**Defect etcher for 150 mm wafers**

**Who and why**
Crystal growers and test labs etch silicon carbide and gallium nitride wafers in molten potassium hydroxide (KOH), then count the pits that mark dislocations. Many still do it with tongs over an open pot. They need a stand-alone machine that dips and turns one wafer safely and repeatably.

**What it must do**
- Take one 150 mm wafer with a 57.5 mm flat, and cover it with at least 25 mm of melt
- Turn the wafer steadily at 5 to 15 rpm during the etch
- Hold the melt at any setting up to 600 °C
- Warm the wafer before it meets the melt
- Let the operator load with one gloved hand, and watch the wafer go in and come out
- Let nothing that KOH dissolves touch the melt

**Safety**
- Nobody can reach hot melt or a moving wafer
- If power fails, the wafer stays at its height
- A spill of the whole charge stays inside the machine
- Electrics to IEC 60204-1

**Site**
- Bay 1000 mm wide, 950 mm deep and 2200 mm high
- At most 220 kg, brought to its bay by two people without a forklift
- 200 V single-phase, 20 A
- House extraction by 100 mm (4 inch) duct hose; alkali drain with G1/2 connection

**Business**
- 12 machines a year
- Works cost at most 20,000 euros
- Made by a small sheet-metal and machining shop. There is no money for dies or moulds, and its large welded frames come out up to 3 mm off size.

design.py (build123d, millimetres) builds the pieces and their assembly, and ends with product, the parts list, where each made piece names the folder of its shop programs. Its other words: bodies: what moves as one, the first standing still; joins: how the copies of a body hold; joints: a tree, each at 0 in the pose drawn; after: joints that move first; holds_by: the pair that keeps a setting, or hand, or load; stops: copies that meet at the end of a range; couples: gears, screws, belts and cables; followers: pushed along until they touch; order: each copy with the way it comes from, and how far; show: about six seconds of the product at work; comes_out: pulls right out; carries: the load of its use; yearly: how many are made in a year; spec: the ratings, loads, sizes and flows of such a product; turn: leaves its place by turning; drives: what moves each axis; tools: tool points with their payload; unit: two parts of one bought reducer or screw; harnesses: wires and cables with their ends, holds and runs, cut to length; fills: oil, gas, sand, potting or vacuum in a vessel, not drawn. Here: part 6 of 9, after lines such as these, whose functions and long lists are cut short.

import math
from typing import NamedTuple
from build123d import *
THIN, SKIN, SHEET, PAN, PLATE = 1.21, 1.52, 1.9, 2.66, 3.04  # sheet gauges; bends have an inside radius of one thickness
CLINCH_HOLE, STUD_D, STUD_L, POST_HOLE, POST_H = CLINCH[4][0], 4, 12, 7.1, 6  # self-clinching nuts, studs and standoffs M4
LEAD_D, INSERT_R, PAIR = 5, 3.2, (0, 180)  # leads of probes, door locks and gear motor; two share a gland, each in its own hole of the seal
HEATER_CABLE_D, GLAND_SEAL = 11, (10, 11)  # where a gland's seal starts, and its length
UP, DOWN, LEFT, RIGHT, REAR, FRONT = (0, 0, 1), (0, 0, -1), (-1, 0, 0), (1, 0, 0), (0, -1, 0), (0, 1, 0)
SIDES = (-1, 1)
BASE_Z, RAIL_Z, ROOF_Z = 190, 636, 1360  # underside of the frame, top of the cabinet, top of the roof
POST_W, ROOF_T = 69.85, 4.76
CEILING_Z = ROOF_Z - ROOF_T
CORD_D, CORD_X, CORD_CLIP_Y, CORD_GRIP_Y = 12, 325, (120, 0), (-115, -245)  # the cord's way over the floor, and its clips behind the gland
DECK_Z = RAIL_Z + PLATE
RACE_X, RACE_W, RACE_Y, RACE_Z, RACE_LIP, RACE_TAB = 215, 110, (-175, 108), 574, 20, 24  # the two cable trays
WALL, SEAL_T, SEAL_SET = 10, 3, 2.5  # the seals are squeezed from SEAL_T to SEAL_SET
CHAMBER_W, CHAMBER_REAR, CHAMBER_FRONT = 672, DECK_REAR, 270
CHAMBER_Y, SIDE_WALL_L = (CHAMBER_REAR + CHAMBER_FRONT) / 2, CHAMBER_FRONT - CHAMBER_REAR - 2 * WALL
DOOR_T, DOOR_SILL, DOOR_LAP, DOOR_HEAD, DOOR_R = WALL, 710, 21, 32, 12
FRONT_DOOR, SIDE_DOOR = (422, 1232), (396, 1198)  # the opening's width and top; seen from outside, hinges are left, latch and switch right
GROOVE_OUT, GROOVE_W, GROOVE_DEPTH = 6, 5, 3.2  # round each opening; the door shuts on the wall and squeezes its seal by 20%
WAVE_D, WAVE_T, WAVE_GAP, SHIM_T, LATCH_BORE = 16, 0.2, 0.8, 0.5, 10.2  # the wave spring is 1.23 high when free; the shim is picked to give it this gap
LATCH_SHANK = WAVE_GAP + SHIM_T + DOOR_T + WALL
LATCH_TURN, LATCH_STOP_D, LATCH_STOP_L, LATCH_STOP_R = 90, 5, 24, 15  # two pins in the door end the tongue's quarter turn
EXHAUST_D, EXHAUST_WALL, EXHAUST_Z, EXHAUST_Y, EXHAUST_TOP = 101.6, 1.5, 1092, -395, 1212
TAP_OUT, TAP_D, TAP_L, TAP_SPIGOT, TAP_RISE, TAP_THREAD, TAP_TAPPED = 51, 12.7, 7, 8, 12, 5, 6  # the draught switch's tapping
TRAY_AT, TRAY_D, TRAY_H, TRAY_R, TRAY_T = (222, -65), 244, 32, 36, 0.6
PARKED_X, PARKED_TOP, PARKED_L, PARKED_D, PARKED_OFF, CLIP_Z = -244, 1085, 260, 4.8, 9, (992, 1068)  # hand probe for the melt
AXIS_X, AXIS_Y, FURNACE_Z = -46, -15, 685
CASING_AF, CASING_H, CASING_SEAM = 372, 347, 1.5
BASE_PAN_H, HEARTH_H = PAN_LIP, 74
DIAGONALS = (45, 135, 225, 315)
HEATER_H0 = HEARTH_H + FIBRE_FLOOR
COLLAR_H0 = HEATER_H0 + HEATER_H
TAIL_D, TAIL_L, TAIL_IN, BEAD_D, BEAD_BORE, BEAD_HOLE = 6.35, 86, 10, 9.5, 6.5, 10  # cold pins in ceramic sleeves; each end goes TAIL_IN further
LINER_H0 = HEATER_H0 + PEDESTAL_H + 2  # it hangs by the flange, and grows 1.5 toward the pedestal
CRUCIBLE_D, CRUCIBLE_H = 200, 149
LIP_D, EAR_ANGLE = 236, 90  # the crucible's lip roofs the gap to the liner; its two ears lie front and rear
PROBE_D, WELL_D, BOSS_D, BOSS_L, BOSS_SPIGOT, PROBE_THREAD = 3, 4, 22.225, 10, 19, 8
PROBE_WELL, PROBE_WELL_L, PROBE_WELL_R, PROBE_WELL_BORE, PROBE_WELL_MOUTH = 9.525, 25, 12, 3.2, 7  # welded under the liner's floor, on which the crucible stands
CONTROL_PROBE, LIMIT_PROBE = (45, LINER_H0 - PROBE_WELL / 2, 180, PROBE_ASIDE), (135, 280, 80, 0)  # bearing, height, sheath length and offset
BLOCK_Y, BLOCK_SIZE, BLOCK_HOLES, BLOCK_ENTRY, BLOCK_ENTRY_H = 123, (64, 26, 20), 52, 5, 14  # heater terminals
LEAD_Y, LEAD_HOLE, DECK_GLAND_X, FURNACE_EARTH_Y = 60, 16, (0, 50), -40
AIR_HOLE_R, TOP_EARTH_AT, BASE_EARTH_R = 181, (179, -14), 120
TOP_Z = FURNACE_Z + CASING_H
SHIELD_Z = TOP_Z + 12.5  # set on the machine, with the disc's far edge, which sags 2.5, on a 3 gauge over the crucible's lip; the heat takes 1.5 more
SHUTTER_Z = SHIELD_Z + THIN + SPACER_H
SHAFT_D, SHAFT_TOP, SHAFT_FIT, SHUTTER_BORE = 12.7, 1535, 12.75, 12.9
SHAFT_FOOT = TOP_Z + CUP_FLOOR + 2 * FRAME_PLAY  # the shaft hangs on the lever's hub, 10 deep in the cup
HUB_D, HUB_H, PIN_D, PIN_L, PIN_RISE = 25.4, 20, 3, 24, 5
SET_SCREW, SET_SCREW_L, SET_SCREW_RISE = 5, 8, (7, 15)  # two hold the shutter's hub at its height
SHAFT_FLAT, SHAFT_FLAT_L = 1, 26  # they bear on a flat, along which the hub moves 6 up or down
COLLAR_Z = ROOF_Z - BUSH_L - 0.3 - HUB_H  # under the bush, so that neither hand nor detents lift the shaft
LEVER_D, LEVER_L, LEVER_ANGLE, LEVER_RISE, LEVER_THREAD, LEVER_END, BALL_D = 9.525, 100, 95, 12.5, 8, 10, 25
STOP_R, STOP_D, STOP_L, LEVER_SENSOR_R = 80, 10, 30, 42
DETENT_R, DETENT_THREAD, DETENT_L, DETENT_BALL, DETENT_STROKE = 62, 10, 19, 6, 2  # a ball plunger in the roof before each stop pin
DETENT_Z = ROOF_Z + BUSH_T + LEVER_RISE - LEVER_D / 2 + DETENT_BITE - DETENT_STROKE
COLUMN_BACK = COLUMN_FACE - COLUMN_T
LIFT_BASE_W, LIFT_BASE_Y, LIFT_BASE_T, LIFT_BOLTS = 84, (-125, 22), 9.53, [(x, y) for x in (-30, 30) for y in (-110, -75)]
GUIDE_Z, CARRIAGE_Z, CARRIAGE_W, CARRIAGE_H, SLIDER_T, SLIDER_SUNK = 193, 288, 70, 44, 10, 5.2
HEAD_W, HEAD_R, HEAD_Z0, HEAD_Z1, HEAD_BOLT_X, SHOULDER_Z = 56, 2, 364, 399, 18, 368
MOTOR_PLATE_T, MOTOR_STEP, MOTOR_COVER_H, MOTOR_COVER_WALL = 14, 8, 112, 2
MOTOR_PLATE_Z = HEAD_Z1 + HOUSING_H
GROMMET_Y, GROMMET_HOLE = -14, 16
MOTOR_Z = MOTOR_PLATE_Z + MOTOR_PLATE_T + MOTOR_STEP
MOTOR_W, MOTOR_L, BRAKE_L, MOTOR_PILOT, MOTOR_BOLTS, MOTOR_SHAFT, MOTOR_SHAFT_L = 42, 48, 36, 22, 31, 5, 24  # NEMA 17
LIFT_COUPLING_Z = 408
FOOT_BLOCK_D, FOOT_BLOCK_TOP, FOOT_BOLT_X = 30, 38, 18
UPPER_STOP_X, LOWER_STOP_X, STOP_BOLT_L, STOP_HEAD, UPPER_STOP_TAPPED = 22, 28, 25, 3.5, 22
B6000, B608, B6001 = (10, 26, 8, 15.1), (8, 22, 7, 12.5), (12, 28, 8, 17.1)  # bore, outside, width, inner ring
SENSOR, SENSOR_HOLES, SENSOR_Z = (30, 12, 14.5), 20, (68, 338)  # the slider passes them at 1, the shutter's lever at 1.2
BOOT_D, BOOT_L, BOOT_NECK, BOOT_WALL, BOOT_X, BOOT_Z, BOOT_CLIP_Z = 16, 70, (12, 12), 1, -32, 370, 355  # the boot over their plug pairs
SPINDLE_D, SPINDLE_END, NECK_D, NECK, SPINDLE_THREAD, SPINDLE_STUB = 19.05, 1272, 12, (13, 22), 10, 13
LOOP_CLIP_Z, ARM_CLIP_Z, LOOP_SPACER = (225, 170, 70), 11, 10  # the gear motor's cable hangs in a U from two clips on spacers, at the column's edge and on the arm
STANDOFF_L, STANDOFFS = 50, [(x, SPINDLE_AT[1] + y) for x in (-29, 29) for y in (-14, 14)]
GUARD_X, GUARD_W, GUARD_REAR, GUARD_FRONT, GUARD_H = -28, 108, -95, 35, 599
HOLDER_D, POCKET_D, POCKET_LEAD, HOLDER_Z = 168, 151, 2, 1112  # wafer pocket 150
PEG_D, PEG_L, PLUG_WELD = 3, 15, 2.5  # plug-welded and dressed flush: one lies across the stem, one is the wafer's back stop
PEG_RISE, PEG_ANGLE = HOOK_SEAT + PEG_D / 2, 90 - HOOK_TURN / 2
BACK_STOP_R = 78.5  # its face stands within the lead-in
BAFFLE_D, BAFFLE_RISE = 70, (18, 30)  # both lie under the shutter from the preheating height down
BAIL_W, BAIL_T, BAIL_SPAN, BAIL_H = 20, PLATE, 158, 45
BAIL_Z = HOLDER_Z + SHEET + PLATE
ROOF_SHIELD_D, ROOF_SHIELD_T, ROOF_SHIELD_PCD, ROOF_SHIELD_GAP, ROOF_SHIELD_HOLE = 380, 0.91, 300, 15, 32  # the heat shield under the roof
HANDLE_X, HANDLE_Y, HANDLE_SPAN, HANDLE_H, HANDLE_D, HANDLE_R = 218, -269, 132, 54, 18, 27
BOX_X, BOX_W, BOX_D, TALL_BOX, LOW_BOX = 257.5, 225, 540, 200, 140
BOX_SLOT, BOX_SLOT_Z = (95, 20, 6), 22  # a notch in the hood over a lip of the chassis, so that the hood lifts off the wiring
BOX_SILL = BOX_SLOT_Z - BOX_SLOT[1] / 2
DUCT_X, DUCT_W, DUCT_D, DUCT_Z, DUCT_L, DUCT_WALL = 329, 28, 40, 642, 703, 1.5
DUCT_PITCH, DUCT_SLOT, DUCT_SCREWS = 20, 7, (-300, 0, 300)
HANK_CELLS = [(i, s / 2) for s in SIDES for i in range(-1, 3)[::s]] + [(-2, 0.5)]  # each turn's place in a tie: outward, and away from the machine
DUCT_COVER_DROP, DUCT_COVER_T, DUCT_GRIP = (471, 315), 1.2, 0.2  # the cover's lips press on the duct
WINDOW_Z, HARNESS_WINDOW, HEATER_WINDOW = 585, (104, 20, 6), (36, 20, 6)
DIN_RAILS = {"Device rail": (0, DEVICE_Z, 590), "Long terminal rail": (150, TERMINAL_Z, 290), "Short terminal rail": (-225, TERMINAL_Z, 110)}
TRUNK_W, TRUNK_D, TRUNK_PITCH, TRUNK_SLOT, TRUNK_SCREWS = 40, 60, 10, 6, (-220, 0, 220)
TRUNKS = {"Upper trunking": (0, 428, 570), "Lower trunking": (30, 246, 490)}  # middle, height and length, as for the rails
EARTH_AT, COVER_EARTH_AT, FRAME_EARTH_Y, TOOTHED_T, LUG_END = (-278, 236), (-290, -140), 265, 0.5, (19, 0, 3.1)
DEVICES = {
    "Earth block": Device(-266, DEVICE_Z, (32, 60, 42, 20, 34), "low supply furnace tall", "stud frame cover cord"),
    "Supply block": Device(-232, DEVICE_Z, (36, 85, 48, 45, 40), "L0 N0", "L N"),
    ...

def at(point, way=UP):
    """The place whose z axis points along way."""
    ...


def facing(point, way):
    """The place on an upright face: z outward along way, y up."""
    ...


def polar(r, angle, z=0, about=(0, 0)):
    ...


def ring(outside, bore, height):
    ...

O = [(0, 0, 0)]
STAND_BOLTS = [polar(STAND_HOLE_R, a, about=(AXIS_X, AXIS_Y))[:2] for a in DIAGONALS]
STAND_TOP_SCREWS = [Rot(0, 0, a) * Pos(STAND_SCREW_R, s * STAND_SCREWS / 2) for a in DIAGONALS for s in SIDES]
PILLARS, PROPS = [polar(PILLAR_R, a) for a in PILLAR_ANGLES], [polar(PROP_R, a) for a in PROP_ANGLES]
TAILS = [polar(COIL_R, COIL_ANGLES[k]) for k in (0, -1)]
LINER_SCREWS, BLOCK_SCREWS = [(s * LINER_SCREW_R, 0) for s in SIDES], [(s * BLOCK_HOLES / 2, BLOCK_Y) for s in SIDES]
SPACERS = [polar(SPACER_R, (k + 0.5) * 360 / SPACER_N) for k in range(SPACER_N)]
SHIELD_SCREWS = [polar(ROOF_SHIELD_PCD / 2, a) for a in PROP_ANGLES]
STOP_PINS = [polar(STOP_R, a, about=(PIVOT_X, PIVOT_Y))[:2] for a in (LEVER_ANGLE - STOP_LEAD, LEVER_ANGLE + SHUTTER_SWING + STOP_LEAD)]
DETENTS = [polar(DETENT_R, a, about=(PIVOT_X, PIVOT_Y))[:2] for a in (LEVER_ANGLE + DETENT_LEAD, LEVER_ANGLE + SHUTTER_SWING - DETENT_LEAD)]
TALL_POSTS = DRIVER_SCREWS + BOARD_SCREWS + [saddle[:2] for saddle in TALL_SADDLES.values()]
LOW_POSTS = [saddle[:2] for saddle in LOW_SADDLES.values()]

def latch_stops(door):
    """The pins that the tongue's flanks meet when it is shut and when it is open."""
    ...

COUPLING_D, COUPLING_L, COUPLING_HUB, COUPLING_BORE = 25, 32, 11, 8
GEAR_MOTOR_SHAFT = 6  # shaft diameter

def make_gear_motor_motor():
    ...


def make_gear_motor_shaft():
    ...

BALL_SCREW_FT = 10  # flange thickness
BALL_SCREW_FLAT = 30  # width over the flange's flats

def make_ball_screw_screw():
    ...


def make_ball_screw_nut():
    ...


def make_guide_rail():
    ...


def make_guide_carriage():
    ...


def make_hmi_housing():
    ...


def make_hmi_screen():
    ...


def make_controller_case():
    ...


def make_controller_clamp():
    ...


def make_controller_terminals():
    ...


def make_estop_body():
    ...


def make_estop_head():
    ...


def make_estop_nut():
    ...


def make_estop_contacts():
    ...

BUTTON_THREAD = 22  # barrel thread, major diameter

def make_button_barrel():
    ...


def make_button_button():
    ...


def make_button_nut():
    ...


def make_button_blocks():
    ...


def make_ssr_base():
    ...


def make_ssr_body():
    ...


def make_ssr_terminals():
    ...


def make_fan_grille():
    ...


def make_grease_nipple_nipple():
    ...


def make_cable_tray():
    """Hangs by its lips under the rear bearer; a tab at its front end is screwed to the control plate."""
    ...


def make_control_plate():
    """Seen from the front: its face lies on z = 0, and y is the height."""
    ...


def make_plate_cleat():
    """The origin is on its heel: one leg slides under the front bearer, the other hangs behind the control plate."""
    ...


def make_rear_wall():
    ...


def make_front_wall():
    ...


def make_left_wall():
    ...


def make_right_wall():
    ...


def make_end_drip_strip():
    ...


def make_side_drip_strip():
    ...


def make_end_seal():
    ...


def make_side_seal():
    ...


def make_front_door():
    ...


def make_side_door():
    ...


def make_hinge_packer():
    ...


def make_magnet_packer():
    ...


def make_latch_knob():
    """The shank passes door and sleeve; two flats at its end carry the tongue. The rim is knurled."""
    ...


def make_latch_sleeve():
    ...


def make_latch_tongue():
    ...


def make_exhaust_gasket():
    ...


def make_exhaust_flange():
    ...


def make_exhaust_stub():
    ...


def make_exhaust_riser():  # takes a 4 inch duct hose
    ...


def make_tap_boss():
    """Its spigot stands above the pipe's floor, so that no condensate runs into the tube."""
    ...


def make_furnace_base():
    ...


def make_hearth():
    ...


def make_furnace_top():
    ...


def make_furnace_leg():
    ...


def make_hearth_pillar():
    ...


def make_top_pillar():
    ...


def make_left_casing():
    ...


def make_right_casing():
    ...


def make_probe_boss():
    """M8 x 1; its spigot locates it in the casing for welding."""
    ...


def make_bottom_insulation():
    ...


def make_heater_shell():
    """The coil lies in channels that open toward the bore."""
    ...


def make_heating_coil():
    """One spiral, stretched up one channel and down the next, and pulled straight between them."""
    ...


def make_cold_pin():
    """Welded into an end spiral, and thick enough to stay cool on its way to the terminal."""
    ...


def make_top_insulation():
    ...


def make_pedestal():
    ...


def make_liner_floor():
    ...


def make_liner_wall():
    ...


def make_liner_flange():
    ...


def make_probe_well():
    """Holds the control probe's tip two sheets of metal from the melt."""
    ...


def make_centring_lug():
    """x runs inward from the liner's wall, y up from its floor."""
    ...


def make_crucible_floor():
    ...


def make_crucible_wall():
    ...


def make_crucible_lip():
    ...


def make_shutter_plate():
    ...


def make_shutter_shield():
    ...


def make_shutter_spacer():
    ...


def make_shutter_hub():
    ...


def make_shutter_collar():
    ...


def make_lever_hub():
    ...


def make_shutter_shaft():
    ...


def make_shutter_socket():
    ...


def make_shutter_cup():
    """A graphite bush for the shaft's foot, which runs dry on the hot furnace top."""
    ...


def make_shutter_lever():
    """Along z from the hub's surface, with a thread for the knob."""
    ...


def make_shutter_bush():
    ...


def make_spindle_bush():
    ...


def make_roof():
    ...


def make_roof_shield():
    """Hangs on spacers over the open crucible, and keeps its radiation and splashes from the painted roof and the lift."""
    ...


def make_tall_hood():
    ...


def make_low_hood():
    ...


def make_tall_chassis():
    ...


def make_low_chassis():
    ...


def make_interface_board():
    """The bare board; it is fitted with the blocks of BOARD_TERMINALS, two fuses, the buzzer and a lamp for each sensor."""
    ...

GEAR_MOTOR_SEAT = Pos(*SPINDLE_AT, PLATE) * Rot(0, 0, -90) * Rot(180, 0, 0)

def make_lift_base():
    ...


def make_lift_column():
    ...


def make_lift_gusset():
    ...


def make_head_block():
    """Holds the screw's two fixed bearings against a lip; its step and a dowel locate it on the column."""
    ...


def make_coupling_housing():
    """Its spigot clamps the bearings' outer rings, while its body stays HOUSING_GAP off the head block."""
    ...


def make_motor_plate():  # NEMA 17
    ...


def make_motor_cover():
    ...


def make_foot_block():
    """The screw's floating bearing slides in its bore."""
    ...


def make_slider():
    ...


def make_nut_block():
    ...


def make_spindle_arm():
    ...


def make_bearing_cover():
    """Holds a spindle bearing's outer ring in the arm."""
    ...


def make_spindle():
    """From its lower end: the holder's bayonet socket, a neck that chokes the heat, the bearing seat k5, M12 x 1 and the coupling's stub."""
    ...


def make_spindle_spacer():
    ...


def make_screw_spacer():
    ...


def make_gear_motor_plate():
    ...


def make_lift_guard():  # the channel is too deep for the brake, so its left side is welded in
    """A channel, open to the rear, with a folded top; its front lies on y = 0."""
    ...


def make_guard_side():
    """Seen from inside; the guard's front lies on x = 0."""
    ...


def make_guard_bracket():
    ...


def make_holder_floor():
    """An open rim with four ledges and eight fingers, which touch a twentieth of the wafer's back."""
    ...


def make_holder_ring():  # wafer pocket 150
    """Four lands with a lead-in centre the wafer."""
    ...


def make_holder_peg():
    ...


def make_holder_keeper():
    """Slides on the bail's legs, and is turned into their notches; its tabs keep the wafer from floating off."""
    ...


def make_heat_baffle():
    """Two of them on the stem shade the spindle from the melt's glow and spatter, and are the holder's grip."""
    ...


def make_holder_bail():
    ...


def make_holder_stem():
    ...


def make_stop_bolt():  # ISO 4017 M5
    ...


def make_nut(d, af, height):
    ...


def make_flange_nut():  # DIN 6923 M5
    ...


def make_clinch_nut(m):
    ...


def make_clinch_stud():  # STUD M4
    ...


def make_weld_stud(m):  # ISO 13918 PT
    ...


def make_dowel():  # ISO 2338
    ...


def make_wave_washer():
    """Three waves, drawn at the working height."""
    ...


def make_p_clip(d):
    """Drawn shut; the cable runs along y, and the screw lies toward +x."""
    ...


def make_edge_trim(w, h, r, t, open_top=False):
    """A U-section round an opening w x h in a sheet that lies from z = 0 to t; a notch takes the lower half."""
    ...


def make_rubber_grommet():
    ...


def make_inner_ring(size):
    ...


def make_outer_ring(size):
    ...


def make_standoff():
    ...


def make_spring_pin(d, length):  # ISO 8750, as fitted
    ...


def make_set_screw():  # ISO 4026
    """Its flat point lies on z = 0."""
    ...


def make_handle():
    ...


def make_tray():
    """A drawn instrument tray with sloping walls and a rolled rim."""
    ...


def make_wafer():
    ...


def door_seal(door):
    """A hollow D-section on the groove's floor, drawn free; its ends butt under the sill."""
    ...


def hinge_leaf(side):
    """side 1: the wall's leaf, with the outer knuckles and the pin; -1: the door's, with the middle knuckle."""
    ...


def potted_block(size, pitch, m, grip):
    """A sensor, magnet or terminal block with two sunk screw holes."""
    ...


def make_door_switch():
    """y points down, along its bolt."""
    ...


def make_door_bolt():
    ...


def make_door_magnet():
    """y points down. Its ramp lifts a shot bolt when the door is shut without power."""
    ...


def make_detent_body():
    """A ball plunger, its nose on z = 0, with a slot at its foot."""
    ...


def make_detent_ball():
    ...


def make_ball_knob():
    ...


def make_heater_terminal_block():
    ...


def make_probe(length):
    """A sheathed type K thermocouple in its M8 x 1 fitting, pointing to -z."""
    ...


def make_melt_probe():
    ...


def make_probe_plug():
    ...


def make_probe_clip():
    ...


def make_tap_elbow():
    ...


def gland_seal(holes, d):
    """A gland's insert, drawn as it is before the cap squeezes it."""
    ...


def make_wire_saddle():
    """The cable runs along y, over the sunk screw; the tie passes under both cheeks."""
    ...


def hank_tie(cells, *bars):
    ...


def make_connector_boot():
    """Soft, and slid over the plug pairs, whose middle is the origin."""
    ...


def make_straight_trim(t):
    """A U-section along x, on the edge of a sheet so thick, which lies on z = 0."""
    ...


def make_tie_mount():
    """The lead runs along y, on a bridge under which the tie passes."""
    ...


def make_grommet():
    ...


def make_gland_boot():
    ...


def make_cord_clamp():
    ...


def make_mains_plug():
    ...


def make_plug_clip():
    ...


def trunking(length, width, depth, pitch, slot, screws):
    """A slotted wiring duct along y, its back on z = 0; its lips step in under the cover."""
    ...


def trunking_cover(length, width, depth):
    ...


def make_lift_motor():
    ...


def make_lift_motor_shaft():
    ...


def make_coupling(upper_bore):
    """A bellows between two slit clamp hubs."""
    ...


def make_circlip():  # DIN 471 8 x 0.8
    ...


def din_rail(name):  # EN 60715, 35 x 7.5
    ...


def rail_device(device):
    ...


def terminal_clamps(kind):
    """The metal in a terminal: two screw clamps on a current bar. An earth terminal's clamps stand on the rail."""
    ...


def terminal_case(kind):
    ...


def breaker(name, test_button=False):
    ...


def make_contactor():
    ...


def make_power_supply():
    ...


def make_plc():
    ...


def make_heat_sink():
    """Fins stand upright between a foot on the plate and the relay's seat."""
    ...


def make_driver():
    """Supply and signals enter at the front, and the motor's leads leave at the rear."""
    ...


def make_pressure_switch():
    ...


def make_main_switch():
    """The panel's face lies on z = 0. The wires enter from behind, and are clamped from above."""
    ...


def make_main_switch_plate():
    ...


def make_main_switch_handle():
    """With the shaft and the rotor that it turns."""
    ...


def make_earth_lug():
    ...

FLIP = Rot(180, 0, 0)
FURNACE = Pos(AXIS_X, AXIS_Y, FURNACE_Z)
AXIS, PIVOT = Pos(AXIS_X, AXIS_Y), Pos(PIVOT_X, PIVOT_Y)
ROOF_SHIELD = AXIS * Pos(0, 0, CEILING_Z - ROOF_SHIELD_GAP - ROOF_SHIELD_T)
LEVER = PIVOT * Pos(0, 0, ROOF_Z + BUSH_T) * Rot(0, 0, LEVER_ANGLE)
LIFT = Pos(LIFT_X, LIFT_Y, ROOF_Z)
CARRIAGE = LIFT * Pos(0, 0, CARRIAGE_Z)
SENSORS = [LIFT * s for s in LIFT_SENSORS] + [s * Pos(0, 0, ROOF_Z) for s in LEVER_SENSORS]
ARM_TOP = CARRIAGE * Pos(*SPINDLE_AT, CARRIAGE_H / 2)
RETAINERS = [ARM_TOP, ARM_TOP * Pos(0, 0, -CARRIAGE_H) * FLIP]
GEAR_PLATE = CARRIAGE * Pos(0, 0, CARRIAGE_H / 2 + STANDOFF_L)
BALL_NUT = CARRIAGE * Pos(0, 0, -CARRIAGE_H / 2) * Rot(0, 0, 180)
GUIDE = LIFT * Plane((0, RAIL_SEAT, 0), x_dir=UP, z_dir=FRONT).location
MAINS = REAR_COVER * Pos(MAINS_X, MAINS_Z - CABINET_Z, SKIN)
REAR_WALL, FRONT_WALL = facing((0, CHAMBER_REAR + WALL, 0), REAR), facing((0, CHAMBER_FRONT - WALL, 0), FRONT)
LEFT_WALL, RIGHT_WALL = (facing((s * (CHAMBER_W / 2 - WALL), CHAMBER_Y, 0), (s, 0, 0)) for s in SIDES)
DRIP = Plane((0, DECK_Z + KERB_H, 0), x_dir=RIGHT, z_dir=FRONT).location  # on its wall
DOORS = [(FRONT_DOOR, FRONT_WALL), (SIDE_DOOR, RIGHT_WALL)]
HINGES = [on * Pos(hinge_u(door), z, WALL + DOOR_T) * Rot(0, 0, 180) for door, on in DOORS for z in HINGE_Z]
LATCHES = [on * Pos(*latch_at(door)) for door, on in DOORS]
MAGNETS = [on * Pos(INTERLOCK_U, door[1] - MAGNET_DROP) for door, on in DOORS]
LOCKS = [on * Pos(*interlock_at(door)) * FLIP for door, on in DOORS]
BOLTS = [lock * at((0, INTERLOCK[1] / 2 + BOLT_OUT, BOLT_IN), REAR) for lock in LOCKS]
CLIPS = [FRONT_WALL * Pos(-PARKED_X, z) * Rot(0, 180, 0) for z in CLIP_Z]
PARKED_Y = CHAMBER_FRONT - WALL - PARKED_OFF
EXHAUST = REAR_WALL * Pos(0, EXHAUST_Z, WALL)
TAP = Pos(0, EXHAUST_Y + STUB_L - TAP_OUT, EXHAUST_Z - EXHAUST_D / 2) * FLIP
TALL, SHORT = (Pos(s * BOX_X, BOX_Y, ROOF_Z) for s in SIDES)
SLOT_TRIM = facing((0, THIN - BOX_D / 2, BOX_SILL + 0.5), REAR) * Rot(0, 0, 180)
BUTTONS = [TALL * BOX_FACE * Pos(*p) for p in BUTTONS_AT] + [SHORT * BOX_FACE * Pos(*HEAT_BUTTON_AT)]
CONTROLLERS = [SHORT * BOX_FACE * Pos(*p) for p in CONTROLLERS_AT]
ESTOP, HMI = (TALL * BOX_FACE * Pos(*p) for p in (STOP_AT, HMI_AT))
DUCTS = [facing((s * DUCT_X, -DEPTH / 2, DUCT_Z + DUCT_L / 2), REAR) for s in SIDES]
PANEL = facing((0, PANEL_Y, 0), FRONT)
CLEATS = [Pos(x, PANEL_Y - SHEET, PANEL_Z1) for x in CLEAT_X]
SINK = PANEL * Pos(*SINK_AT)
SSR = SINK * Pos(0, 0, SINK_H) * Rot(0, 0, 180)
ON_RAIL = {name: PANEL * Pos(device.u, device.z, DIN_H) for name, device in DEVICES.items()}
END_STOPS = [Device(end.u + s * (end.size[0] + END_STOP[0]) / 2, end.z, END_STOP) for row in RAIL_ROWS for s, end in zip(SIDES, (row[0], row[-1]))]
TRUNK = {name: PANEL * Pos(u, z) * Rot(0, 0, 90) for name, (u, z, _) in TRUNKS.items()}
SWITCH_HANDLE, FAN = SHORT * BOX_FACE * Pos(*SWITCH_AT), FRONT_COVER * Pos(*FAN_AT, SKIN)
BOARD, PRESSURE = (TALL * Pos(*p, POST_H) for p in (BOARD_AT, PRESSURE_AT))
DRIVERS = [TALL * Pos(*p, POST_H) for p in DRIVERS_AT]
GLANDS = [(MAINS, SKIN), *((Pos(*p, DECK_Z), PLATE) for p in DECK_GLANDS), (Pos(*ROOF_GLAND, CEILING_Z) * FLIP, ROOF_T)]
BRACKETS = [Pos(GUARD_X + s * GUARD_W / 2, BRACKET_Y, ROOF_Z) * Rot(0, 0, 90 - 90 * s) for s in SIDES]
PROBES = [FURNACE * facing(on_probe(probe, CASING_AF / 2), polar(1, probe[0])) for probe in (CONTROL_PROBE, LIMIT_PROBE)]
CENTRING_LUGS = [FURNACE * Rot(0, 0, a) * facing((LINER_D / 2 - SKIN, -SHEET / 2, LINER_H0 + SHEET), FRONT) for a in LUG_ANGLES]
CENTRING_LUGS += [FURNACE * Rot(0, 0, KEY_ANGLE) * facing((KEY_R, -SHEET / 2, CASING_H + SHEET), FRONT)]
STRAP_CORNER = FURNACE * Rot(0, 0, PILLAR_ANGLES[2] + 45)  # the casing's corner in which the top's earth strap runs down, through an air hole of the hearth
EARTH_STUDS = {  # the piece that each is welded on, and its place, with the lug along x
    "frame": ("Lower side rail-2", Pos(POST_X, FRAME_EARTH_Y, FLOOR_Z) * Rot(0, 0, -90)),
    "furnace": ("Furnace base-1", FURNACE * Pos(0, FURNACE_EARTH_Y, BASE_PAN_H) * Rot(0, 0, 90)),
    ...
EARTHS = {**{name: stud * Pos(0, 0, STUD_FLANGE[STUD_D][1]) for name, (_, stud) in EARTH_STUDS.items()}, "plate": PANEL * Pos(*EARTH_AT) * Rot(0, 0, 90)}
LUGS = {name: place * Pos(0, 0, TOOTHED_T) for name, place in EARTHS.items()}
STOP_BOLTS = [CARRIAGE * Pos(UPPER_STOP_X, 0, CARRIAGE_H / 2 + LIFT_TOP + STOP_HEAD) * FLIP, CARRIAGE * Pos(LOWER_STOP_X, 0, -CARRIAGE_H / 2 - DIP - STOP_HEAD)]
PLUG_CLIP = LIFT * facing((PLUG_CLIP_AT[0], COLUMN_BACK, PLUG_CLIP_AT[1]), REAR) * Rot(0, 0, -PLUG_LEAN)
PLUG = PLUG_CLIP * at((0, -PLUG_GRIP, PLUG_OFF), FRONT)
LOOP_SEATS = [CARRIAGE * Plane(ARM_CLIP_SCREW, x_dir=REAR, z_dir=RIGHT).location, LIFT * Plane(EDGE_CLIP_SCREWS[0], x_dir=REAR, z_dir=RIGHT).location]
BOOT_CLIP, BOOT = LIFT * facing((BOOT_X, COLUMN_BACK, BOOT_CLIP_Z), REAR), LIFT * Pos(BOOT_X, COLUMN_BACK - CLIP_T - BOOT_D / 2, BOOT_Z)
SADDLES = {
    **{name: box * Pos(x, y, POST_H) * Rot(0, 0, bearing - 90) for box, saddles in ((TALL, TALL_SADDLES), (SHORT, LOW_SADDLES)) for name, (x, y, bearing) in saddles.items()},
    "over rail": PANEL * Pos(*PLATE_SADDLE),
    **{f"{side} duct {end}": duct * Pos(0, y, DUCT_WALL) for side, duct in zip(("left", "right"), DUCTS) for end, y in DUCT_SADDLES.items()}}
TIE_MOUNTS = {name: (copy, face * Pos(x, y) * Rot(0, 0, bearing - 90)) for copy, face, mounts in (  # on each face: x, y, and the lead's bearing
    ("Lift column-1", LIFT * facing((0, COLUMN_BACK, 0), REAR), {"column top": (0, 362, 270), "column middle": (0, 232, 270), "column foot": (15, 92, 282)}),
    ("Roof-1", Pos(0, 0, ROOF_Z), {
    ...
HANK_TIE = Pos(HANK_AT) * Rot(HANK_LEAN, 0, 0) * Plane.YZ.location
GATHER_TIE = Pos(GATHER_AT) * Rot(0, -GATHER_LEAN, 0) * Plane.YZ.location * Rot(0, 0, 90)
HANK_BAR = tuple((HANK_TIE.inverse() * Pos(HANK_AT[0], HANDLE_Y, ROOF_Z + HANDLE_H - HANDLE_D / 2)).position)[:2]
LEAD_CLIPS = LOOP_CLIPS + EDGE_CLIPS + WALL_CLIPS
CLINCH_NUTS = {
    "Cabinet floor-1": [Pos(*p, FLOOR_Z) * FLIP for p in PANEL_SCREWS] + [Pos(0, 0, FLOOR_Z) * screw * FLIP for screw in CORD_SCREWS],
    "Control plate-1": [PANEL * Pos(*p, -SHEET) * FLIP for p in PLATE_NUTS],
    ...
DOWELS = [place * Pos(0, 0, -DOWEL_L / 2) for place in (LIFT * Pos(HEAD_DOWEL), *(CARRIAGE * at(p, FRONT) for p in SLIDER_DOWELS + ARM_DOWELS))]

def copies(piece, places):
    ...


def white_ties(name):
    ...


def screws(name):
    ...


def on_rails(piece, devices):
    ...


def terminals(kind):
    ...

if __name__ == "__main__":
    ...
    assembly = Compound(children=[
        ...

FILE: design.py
        MAINS * gland_seal(O, CORD_D),  # Cord seal-1
        GLANDS[1][0] * gland_seal(O, HEATER_CABLE_D),  # Heater cable seal-1
        *copies(gland_seal([polar(INSERT_R, a) for a in PAIR], LEAD_D), [place for place, _ in GLANDS[2:]]),  # Two-hole insert
        *copies(make_cable_tray(), [Pos(s * RACE_X, 0) for s in SIDES]),  # Cable tray
        *copies(make_straight_trim(SKIN), [Pos(s * RACE_X, RACE_Y[0], RACE_Z - SKIN / 2) * Rot(90, 0, 0) for s in SIDES]),  # Tray trim
        MAINS * make_gland_boot(),  # Cord boot-1
        MAINS * Pos(0, 0, 46) * make_cord_clamp(),  # Cord clamp-1
        PLUG * make_mains_plug(),  # Mains plug-1
        PLUG_CLIP * make_plug_clip(),  # Plug clip-1
        HANK_TIE * hank_tie(HANK_CELLS, (HANK_BAR, HANDLE_D)),  # Hank tie-1
        GATHER_TIE * hank_tie(HANK_CELLS[:-1]),  # Cable tie-1
        Pos(*TRAY_AT, DECK_Z) * make_tray(),  # Drip tray-1

        *copies(make_furnace_leg(), [AXIS * Pos(0, 0, DECK_Z) * Rot(0, 0, a) for a in DIAGONALS]),  # Furnace leg
        *copies(make_weld_stud(5), [Pos(*p, DECK_Z) for p in STAND_BOLTS]),  # Deck stud
        *copies(make_flange_nut(), [Pos(*p, DECK_Z + PAN) for p in STAND_BOLTS] + [FURNACE * p * Pos(0, 0, BASE_PAN_H - 2 * PAN) * FLIP for p in STAND_TOP_SCREWS]),  # Flange nut
        FURNACE * Pos(0, 0, BASE_PAN_H) * make_furnace_base(),  # Furnace base-1
        FURNACE * Pos(0, BLOCK_Y, BASE_PAN_H) * make_heater_terminal_block(),  # Heater terminal block-1
        *copies(make_grommet(), [FURNACE * Pos(0, LEAD_Y, BASE_PAN_H), STRAP_CORNER * Pos(AIR_HOLE_R, 0, HEARTH_H)]),  # Grommet
        *copies(make_hearth_pillar(), [FURNACE * Pos(x, y, BASE_PAN_H) for x, y, _ in PROPS]),  # Hearth pillar
        FURNACE * Pos(0, 0, HEARTH_H) * make_hearth(),  # Hearth-1
        *copies(make_top_pillar(), [FURNACE * Pos(x, y, HEARTH_H) for x, y, _ in PILLARS]),  # Top pillar
        FURNACE * Pos(0, 0, HEARTH_H) * make_bottom_insulation(),  # Bottom insulation-1
        FURNACE * Pos(0, 0, HEATER_H0) * make_heater_shell(),  # Heater shell-1
        FURNACE * Pos(0, 0, HEATER_H0) * make_heating_coil(),  # Heating coil-1
        *copies(make_cold_pin(), [FURNACE * Pos(x, y, HEATER_H0 - TAIL_L - TAIL_IN) for x, y, _ in TAILS]),  # Cold pin
        *copies(ring(BEAD_D, BEAD_BORE, TAIL_L), [FURNACE * Pos(x, y, HEATER_H0 - TAIL_L) for x, y, _ in TAILS]),  # Tail sleeve
        FURNACE * Pos(0, 0, HEATER_H0) * make_pedestal(),  # Pedestal-1
        FURNACE * Pos(0, 0, COLLAR_H0) * make_top_insulation(),  # Top insulation-1
        FURNACE * Pos(0, 0, CASING_H) * make_furnace_top(),  # Furnace top-1
        FURNACE * make_left_casing(),  # Left casing-1
        FURNACE * make_right_casing(),  # Right casing-1
        *copies(make_probe_boss(), PROBES),  # Probe boss
        PROBES[0] * Pos(0, 0, BOSS_L) * make_probe(CONTROL_PROBE[2]),  # Control thermocouple-1
        PROBES[1] * Pos(0, 0, BOSS_L) * make_probe(LIMIT_PROBE[2]),  # Limit thermocouple-1
        FURNACE * Pos(0, 0, LINER_H0) * make_liner_floor(),  # Liner floor-1
        FURNACE * Pos(0, 0, LINER_H0 + SHEET) * make_liner_wall(),  # Liner wall-1
        FURNACE * Pos(0, 0, CASING_H) * make_liner_flange(),  # Liner flange-1
        FURNACE * Pos(*LINER_SCREWS[1], CASING_H + SHEET) * ring(8, 4.3, TOOTHED_T),  # Liner washer-1
        PROBES[0] * Pos(0, 0, PROBE_WELL_R - CASING_AF / 2) * make_probe_well(),  # Probe well-1
        *copies(make_centring_lug(), CENTRING_LUGS),  # Centring lug
        FURNACE * Pos(0, 0, LINER_H0 + SHEET) * make_crucible_floor(),  # Crucible floor-1
        FURNACE * Pos(0, 0, LINER_H0 + 2 * SHEET) * make_crucible_wall(),  # Crucible wall-1
        FURNACE * Pos(0, 0, LINER_H0 + CRUCIBLE_H) * Rot(0, 0, EAR_ANGLE) * make_crucible_lip(),  # Crucible lip-1

        PIVOT * Pos(0, 0, TOP_Z) * make_shutter_socket(),  # Shutter socket-1
        PIVOT * Pos(0, 0, TOP_Z) * make_shutter_cup(),  # Shutter cup-1
        AXIS * Pos(0, 0, SHUTTER_Z) * make_shutter_plate(),  # Shutter plate-1
        AXIS * Pos(0, 0, SHIELD_Z) * make_shutter_shield(),  # Shutter shield-1
        *copies(make_shutter_spacer(), [AXIS * Pos(x, y, SHIELD_Z) for x, y, _ in SPACERS]),  # Shutter spacer
        PIVOT * Pos(0, 0, SHUTTER_Z + PLATE) * make_shutter_hub(),  # Shutter hub-1
        PIVOT * Pos(0, 0, SHAFT_FOOT) * make_shutter_shaft(),  # Shutter shaft-1
        *copies(make_spring_pin(PIN_D, PIN_L), [hub * at((0, -PIN_L / 2, PIN_RISE), FRONT) for hub in (PIVOT * Pos(0, 0, COLLAR_Z), LEVER)]),  # Hub pin
        *copies(make_set_screw(), [PIVOT * at((0, SHAFT_D / 2 - SHAFT_FLAT, SHUTTER_Z + PLATE + z), FRONT) for z in SET_SCREW_RISE]),  # Hub set screw
        PIVOT * Pos(0, 0, COLLAR_Z) * make_shutter_collar(),  # Shutter collar-1
        PIVOT * Pos(0, 0, ROOF_Z) * make_shutter_bush(),  # Shutter bush-1
        LEVER * Pos(0, 0, -1.6) * Torus(7, 1),  # Shutter O-ring-1
        LEVER * make_lever_hub(),  # Lever hub-1
        LEVER * at((HUB_D / 2, 0, LEVER_RISE), RIGHT) * make_shutter_lever(),  # Shutter lever-1
        LEVER * at((LEVER_L, 0, LEVER_RISE), RIGHT) * make_ball_knob(),  # Ball knob-1
        *copies(make_spring_pin(STOP_D, STOP_L), [Pos(*p, CEILING_Z) for p in STOP_PINS]),  # Stop pin
        *copies(make_detent_body(), [Pos(*p, DETENT_Z) for p in DETENTS]),  # Detent body
        *copies(make_detent_ball(), [Pos(*p, DETENT_Z + DETENT_STROKE - DETENT_BALL / 2) for p in DETENTS]),  # Detent ball
        *copies(make_nut(DETENT_THREAD, 16, 5), [Pos(*p, ROOF_Z) for p in DETENTS]),  # Detent nut

        REAR_WALL * make_rear_wall(),  # Rear wall-1
        FRONT_WALL * make_front_wall(),  # Front wall-1
        LEFT_WALL * make_left_wall(),  # Left wall-1
        RIGHT_WALL * make_right_wall(),  # Right wall-1
        *copies(make_end_drip_strip(), [REAR_WALL * DRIP, FRONT_WALL * DRIP]),  # End drip strip
        *copies(make_side_drip_strip(), [LEFT_WALL * DRIP, RIGHT_WALL * DRIP]),  # Side drip strip
        *copies(make_end_seal(), [Pos(0, y, z) for z in (DECK_Z, CEILING_Z - SEAL_T) for y in (CHAMBER_REAR + WALL / 2, CHAMBER_FRONT - WALL / 2)]),  # End seal
        *copies(make_side_seal(), [Pos(s * (CHAMBER_W - WALL) / 2, CHAMBER_Y, z) * Rot(0, 0, 90) for z in (DECK_Z, CEILING_Z - SEAL_T) for s in SIDES]),  # Side seal
        FRONT_WALL * Pos(0, 0, WALL - GROOVE_DEPTH) * door_seal(FRONT_DOOR),  # Front door seal-1
        RIGHT_WALL * Pos(0, 0, WALL - GROOVE_DEPTH) * door_seal(SIDE_DOOR),  # Side door seal-1
        FRONT_WALL * Pos(0, 0, WALL) * make_front_door(),  # Front door-1
        RIGHT_WALL * Pos(0, 0, WALL) * make_side_door(),  # Side door-1
        *copies(make_hinge_packer(), [h * Pos(0, 0, -DOOR_T) for h in HINGES]),  # Hinge packer
        *copies(hinge_leaf(1), HINGES),  # Hinge wall leaf
        *copies(hinge_leaf(-1), HINGES),  # Hinge door leaf
        *copies(make_latch_knob(), [p * Pos(0, 0, LATCH_SHANK) for p in LATCHES]),  # Latch knob
        *copies(ring(WAVE_D, LATCH_BORE, SHIM_T), [p * Pos(0, 0, WALL + DOOR_T) for p in LATCHES]),  # Latch shim
        *copies(make_wave_washer(), [p * Pos(0, 0, WALL + DOOR_T + SHIM_T) for p in LATCHES]),  # Wave washer
        *copies(make_spring_pin(LATCH_STOP_D, LATCH_STOP_L), [on * Pos(*p, WALL + DOOR_T) * FLIP for door, on in DOORS for p in latch_stops(door)]),  # Latch stop
        *copies(make_latch_sleeve(), LATCHES),  # Latch sleeve
        *copies(make_latch_tongue(), [p * Pos(0, 0, -PLATE) for p in LATCHES]),  # Latch tongue
        *copies(ring(12, 4.3, 1), [p * Pos(0, 0, -PLATE) * FLIP for p in LATCHES]),  # Latch washer
        *copies(make_door_switch(), LOCKS),  # Door switch
        *copies(make_door_bolt(), BOLTS),  # Door bolt
        *copies(make_magnet_packer(), MAGNETS),  # Magnet packer
        *copies(make_door_magnet(), [place * FLIP for place in MAGNETS]),  # Door magnet
        *copies(make_probe_clip(), CLIPS),  # Probe clip
        Pos(PARKED_X, PARKED_Y, PARKED_TOP) * make_melt_probe(),  # Melt probe-1
        Pos(PARKED_X - PARKED_D / 2 - 8, PARKED_Y, CLIP_Z[0] + 7) * make_probe_plug(),  # Melt probe plug-1
        EXHAUST * make_exhaust_gasket(),  # Exhaust gasket-1
        EXHAUST * Pos(0, 0, SEAL_SET) * make_exhaust_flange(),  # Exhaust flange-1
        EXHAUST * Pos(0, 0, SEAL_SET + PLATE) * make_exhaust_stub(),  # Exhaust stub-1
        Pos(0, EXHAUST_Y, EXHAUST_TOP) * Rot(0, 180, 0) * make_exhaust_riser(),  # Exhaust riser-1
        TAP * make_tap_boss(),  # Tap boss-1
        TAP * Pos(0, 0, TAP_L) * make_tap_elbow(),  # Tap elbow-1

        Pos(0, 0, CEILING_Z) * make_roof(),  # Roof-1
        *copies(make_clinch_nut(6), [LIFT * Pos(*p, -ROOF_T) * FLIP for p in LIFT_BOLTS]),  # Roof clinch nut
        ROOF_SHIELD * make_roof_shield(),  # Roof shield-1
        *copies(ring(8, 4.3, ROOF_SHIELD_GAP), [ROOF_SHIELD * Pos(x, y, ROOF_SHIELD_T) for x, y, _ in SHIELD_SCREWS]),  # Shield spacer
        *copies(make_handle(), [Pos(s * HANDLE_X, HANDLE_Y, ROOF_Z) for s in SIDES]),  # Bow handle
        AXIS * Pos(0, 0, ROOF_Z) * make_spindle_bush(),  # Spindle bush-1
        LIFT * make_lift_base(),  # Lift base-1
        LIFT * make_lift_column(),  # Lift column-1
        LIFT * Pos(0, COLUMN_BACK, LIFT_BASE_T) * make_lift_gusset(),  # Lift gusset-1
        GUIDE * Pos(GUIDE_Z, 0) * make_guide_rail(),  # Guide rail-1
        GUIDE * Pos(CARRIAGE_Z, 0) * make_guide_carriage(),  # Guide block-1
        *copies(potted_block(SENSOR, SENSOR_HOLES, 3, 9.5), SENSORS),  # Proximity sensor
        LIFT * make_foot_block(),  # Foot block-1
        LIFT * make_head_block(),  # Head block-1
        LIFT * Pos(0, 0, SHOULDER_Z) * FLIP * make_ball_screw_screw(),  # Ball screw-1
        BALL_NUT * make_ball_screw_nut(),  # Ball nut-1
        BALL_NUT * Plane((0, -BALL_SCREW_FLAT / 2, -BALL_SCREW_FT / 2), x_dir=LEFT, z_dir=REAR).location * Rot(0, 0, 30) * make_grease_nipple_nipple(),  # Grease nipple-1
        LIFT * Pos(0, 0, FOOT_BLOCK_TOP - B608[2]) * make_inner_ring(B608),  # Foot bearing inner-1
        LIFT * Pos(0, 0, FOOT_BLOCK_TOP - B608[2]) * make_outer_ring(B608),  # Foot bearing outer-1
        LIFT * Pos(0, 0, FOOT_BLOCK_TOP - B608[2]) * FLIP * make_circlip(),  # Circlip-1
        *copies(make_inner_ring(B6000), [LIFT * Pos(0, 0, SHOULDER_Z + k * B6000[2]) for k in range(2)]),  # Head bearing inner
        *copies(make_outer_ring(B6000), [LIFT * Pos(0, 0, SHOULDER_Z + k * B6000[2]) for k in range(2)]),  # Head bearing outer
        LIFT * Pos(0, 0, SHOULDER_Z + 2 * B6000[2]) * make_screw_spacer(),  # Screw spacer-1
        LIFT * Pos(0, 0, SHOULDER_Z + 2 * B6000[2] + 6) * make_nut(10, 16, 5),  # Screw lock nut-1
        LIFT * Pos(0, 0, HEAD_Z1) * make_coupling_housing(),  # Coupling housing-1
        LIFT * Pos(0, 0, LIFT_COUPLING_Z) * make_coupling(MOTOR_SHAFT),  # Lift coupling-1
        LIFT * Pos(0, 0, MOTOR_PLATE_Z) * make_motor_plate(),  # Motor plate-1
        LIFT * Pos(0, 0, MOTOR_Z) * FLIP * make_lift_motor(),  # Lift motor-1
        LIFT * Pos(0, 0, MOTOR_Z) * FLIP * make_lift_motor_shaft(),  # Lift motor shaft-1
        LIFT * Pos(0, 0, MOTOR_Z - MOTOR_STEP) * make_motor_cover(),  # Motor cover-1
        LIFT * Pos(0, GROMMET_Y, MOTOR_Z - MOTOR_STEP + MOTOR_COVER_H) * make_rubber_grommet(),  # Motor grommet-1

        *copies(make_dowel(), DOWELS),  # Dowel
        *copies(make_stop_bolt(), STOP_BOLTS),  # Stop bolt
        *copies(make_nut(5, 8, 4.7), [LIFT * Pos(UPPER_STOP_X, 0, HEAD_Z0) * FLIP, LIFT * Pos(LOWER_STOP_X, 0, FOOT_BLOCK_TOP)]),  # Stop lock nut
        CARRIAGE * make_slider(),  # Slider-1
        CARRIAGE * make_nut_block(),  # Nut block-1
        CARRIAGE * make_spindle_arm(),  # Spindle arm-1
        *copies(make_inner_ring(B6001), [ARM_TOP * Pos(0, 0, -z) for z in (CARRIAGE_H, B6001[2])]),  # Spindle bearing inner
        *copies(make_outer_ring(B6001), [ARM_TOP * Pos(0, 0, -z) for z in (CARRIAGE_H, B6001[2])]),  # Spindle bearing outer
        *copies(make_bearing_cover(), RETAINERS),  # Bearing cover
        ARM_TOP * Pos(0, 0, B6001[2] - CARRIAGE_H) * make_spindle_spacer(),  # Spindle spacer-1
        AXIS * Pos(0, 0, SPINDLE_END) * make_spindle(),  # Spindle-1
        ARM_TOP * make_nut(12, 18, 6),  # Spindle lock nut-1
        ARM_TOP * Pos(0, 0, SPINDLE_THREAD + SPINDLE_STUB - COUPLING_HUB) * make_coupling(GEAR_MOTOR_SHAFT),  # Spindle coupling-1
        *copies(make_standoff(), [CARRIAGE * Pos(*p, CARRIAGE_H / 2) for p in STANDOFFS]),  # Standoff
        GEAR_PLATE * make_gear_motor_plate(),  # Gear motor plate-1
        GEAR_PLATE * GEAR_MOTOR_SEAT * make_gear_motor_motor(),  # Gear motor-1
        GEAR_PLATE * GEAR_MOTOR_SEAT * make_gear_motor_shaft(),  # Gear motor shaft-1
        Pos(GUARD_X, GUARD_FRONT, ROOF_Z) * make_lift_guard(),  # Lift guard-1
        facing((GUARD_X - GUARD_W / 2, GUARD_FRONT, ROOF_Z), RIGHT) * make_guard_side(),  # Guard side-1
        *copies(make_guard_bracket(), BRACKETS),  # Guard bracket
        *copies(make_p_clip(LEAD_D), LEAD_CLIPS),  # Loop clip
        *copies(ring(8, 4.3, LOOP_SPACER), LOOP_SEATS),  # Clip spacer
        BOOT * make_connector_boot(),  # Connector boot-1
        BOOT_CLIP * make_p_clip(BOOT_D),  # Boot clip-1
        *copies(make_tie_mount(), [place for _, place in TIE_MOUNTS.values()]),  # Tie mount
        *white_ties("Drive lead tie"),  # Drive lead tie
        *white_ties("Sensor lead tie"),  # Sensor lead tie
        *white_ties("Left riser tie"),  # Left riser tie
        *white_ties("Right riser tie"),  # Right riser tie
        AXIS * Pos(0, 0, HOLDER_Z) * make_holder_floor(),  # Holder floor-1
        AXIS * Pos(0, 0, HOLDER_Z + SHEET) * make_holder_ring(),  # Holder ring-1
        AXIS * Pos(0, 0, BAIL_Z) * make_holder_keeper(),  # Holder keeper-1
        AXIS * Pos(0, 0, BAIL_Z) * make_holder_bail(),  # Holder bail-1
        AXIS * Pos(0, 0, BAIL_Z + BAIL_H) * Rot(0, 0, PEG_ANGLE) * make_holder_stem(),  # Holder stem-1
        *copies(make_holder_peg(), [AXIS * Rot(0, 0, PEG_ANGLE) * at((-PEG_L / 2, 0, SPINDLE_END + PEG_RISE), RIGHT), AXIS * Pos(-BACK_STOP_R, 0, HOLDER_Z + SHEET)]),  # Holder peg
        *copies(make_heat_baffle(), [AXIS * Pos(0, 0, BAIL_Z + BAIL_H + rise) for rise in BAFFLE_RISE]),  # Heat baffle
        AXIS * Pos(0, 0, HOLDER_Z + SHEET) * make_wafer(),  # Wafer-1

        TALL * make_tall_chassis(),  # Tall chassis-1
        TALL * make_tall_hood(),  # Tall hood-1
        SHORT * make_low_chassis(),  # Low chassis-1
        SHORT * make_low_hood(),  # Low hood-1
        *copies(make_edge_trim(BOX_SLOT[0], 2 * BOX_SLOT[1] - 1, BOX_SLOT[2], THIN, True), [box * SLOT_TRIM for box in (TALL, SHORT)]),  # Slot trim
        *copies(make_straight_trim(SHEET), [box * Pos(0, (SHEET - BOX_D) / 2, BOX_SILL) for box in (TALL, SHORT)]),  # Sill trim
        HMI * make_hmi_housing(),  # Touch panel-1
        HMI * make_hmi_screen(),  # Touch screen-1
        ESTOP * make_estop_body(),  # Emergency stop body-1
        ESTOP * make_estop_head(),  # Emergency stop head-1
        ESTOP * make_estop_nut(),  # Emergency stop nut-1
        ESTOP * make_estop_contacts(),  # Emergency stop contacts-1
        *copies(make_button_barrel(), BUTTONS),  # Button barrel
        *copies(make_button_button(), BUTTONS),  # Button cap
        *copies(make_button_nut(), BUTTONS),  # Button nut
        *copies(make_button_blocks(), BUTTONS),  # Button contacts
        CONTROLLERS[0] * make_controller_case(),  # Temperature controller-1
        CONTROLLERS[0] * make_controller_clamp(),  # Controller clamp-1
        CONTROLLERS[0] * make_controller_terminals(),  # Controller terminals-1
        CONTROLLERS[1] * make_controller_case(),  # Temperature limiter-1
        CONTROLLERS[1] * make_controller_clamp(),  # Limiter clamp-1
        CONTROLLERS[1] * make_controller_terminals(),  # Limiter terminals-1
        SWITCH_HANDLE * make_main_switch(),  # Main switch-1
        SWITCH_HANDLE * make_main_switch_plate(),  # Main switch plate-1
        SWITCH_HANDLE * make_main_switch_handle(),  # Main switch handle-1
        SWITCH_HANDLE * Pos(0, 0, -SHEET) * FLIP * make_nut(BUTTON_THREAD, 27, 5),  # Main switch nut-1
        BOARD * make_interface_board(),  # Interface board-1
        DRIVERS[0] * make_driver(),  # Stepper driver-1
        DRIVERS[1] * make_driver(),  # Speed controller-1
        PRESSURE * make_pressure_switch(),  # Draught switch-1
        *copies(make_wire_saddle(), SADDLES.values()),  # Wire saddle
        *copies(trunking(DUCT_L, DUCT_W, DUCT_D, DUCT_PITCH, DUCT_SLOT, DUCT_SCREWS), DUCTS),  # Wire duct
        *copies(trunking_cover(DUCT_L, DUCT_W, DUCT_D), [d * Pos(0, -drop) for d, drop in zip(DUCTS, DUCT_COVER_DROP)]),  # Duct cover

        PANEL * make_control_plate(),  # Control plate-1
        *copies(make_plate_cleat(), CLEATS),  # Plate cleat
        *copies(make_edge_trim(*HARNESS_WINDOW, SHEET), [PANEL * Pos(s * RACE_X, WINDOW_Z, -SHEET) for s in SIDES]),  # Harness trim
        PANEL * Pos(-AXIS_X, WINDOW_Z, -SHEET) * make_edge_trim(*HEATER_WINDOW, SHEET),  # Window trim-1
        PANEL * Pos(*DIN_RAILS["Device rail"][:2]) * din_rail("Device rail"),  # Device rail-1
        PANEL * Pos(*DIN_RAILS["Long terminal rail"][:2]) * din_rail("Long terminal rail"),  # Long terminal rail-1
        PANEL * Pos(*DIN_RAILS["Short terminal rail"][:2]) * din_rail("Short terminal rail"),  # Short terminal rail-1
        ON_RAIL["Earth block"] * rail_device(DEVICES["Earth block"]),  # Earth block-1
        ON_RAIL["Supply block"] * rail_device(DEVICES["Supply block"]),  # Supply block-1
        ON_RAIL["Leakage breaker"] * breaker("Leakage breaker", test_button=True),  # Leakage breaker-1
        ON_RAIL["Control breaker"] * breaker("Control breaker"),  # Control breaker-1
        *copies(make_contactor(), [ON_RAIL["Contactor"], ON_RAIL["Second contactor"]]),  # Contactor
        ON_RAIL["Power supply"] * make_power_supply(),  # Power supply-1
        ON_RAIL["Plus block"] * rail_device(DEVICES["Plus block"]),  # Plus block-1
        ON_RAIL["Minus block"] * rail_device(DEVICES["Minus block"]),  # Minus block-1
        ON_RAIL["Safety relay"] * rail_device(DEVICES["Safety relay"]),  # Safety relay-1
        ON_RAIL["PLC"] * make_plc(),  # PLC-1
        *on_rails(terminal_case("Terminal"), terminals("Terminal")),  # Terminal
        *on_rails(terminal_clamps("Terminal"), terminals("Terminal")),  # Terminal clamps
        *on_rails(terminal_case("Power terminal"), terminals("Power terminal")),  # Power terminal
        *on_rails(terminal_clamps("Power terminal"), terminals("Power terminal")),  # Power terminal clamps
        *on_rails(terminal_case("Earth terminal"), terminals("Earth terminal")),  # Earth terminal
        *on_rails(terminal_clamps("Earth terminal"), terminals("Earth terminal")),  # Earth terminal clamps
        *on_rails(rail_device(END_STOPS[0]), END_STOPS),  # Rail end stop
        TRUNK["Upper trunking"] * trunking(TRUNKS["Upper trunking"][2], TRUNK_W, TRUNK_D, TRUNK_PITCH, TRUNK_SLOT, TRUNK_SCREWS),  # Upper trunking-1
        TRUNK["Upper trunking"] * trunking_cover(TRUNKS["Upper trunking"][2], TRUNK_W, TRUNK_D),  # Upper trunking cover-1
        TRUNK["Lower trunking"] * trunking(TRUNKS["Lower trunking"][2], TRUNK_W, TRUNK_D, TRUNK_PITCH, TRUNK_SLOT, TRUNK_SCREWS),  # Lower trunking-1
        TRUNK["Lower trunking"] * trunking_cover(TRUNKS["Lower trunking"][2], TRUNK_W, TRUNK_D),  # Lower trunking cover-1
        SINK * make_heat_sink(),  # Heat sink-1
        SSR * make_ssr_base(),  # Solid state relay base-1
        SSR * make_ssr_body(),  # Solid state relay-1
        SSR * make_ssr_terminals(),  # Solid state relay terminals-1
        *copies(ring(8, 4.3, TOOTHED_T), EARTHS.values()),  # Toothed washer
        *copies(make_earth_lug(), LUGS.values()),  # Earth lug
        *copies(make_weld_stud(STUD_D), [place for _, place in EARTH_STUDS.values()]),  # Earth stud
        EARTHS["plate"] * Pos(0, 0, -SHEET) * make_clinch_stud(),  # Plate earth stud-1
        *copies(make_nut(4, 7, 3.2), [lug * Pos(0, 0, 1) for lug in LUGS.values()]),  # Earth nut
        *copies(make_clinch_nut(4), [place for places in CLINCH_NUTS.values() for place in places]),  # Clinch nut
        *copies(ring(POST_HOLE, 4, POST_H), [TALL * Pos(*p) for p in TALL_POSTS] + [SHORT * Pos(*p) for p in LOW_POSTS]),  # Clinch standoff
        FAN * make_fan_grille(),  # Filter fan-1

        *screws("Castor screw"),  # Castor screw
        *screws("Leg screw"),  # Leg screw
        *screws("Cover screw"),  # Cover screw
        *screws("Floor screw"),  # Floor screw
        *screws("Deck screw"),  # Deck screw
        *screws("Furnace leg screw"),  # Furnace leg screw
        *screws("Base screw"),  # Base screw
        *screws("Hearth screw"),  # Hearth screw
        *screws("Pillar screw"),  # Pillar screw
        *screws("Furnace top screw"),  # Furnace top screw
        *screws("Casing screw"),  # Casing screw
        *screws("Heater terminal screw"),  # Heater terminal screw
        *screws("Liner screw"),  # Liner screw
        *screws("Loop clip screw"),  # Loop clip screw
        *screws("Edge clip screw"),  # Edge clip screw
        *screws("Boot clip screw"),  # Boot clip screw
        *screws("Saddle screw"),  # Saddle screw
        *screws("Wall clip screw"),  # Wall clip screw
        *screws("Cord clip screw"),  # Cord clip screw
        *screws("Wall corner screw"),  # Wall corner screw
        *screws("Wall foot screw"),  # Wall foot screw
        *screws("Wall head screw"),  # Wall head screw
        *screws("Roof screw"),  # Roof screw
        *screws("Hinge wall screw"),  # Hinge wall screw
        *screws("Hinge door screw"),  # Hinge door screw
        *screws("Latch screw"),  # Latch screw
        *screws("Door switch screw"),  # Door switch screw
        *screws("Door magnet screw"),  # Door magnet screw
        *screws("Probe clip screw"),  # Probe clip screw
        *screws("Plug clip screw"),  # Plug clip screw
        *screws("Exhaust screw"),  # Exhaust screw
        *screws("Handle screw"),  # Handle screw
        *screws("Shield screw"),  # Shield screw
        *screws("Bush screw"),  # Bush screw
        *screws("Lift base screw"),  # Lift base screw
        *screws("Guide screw"),  # Guide screw
        *screws("Sensor screw"),  # Sensor screw
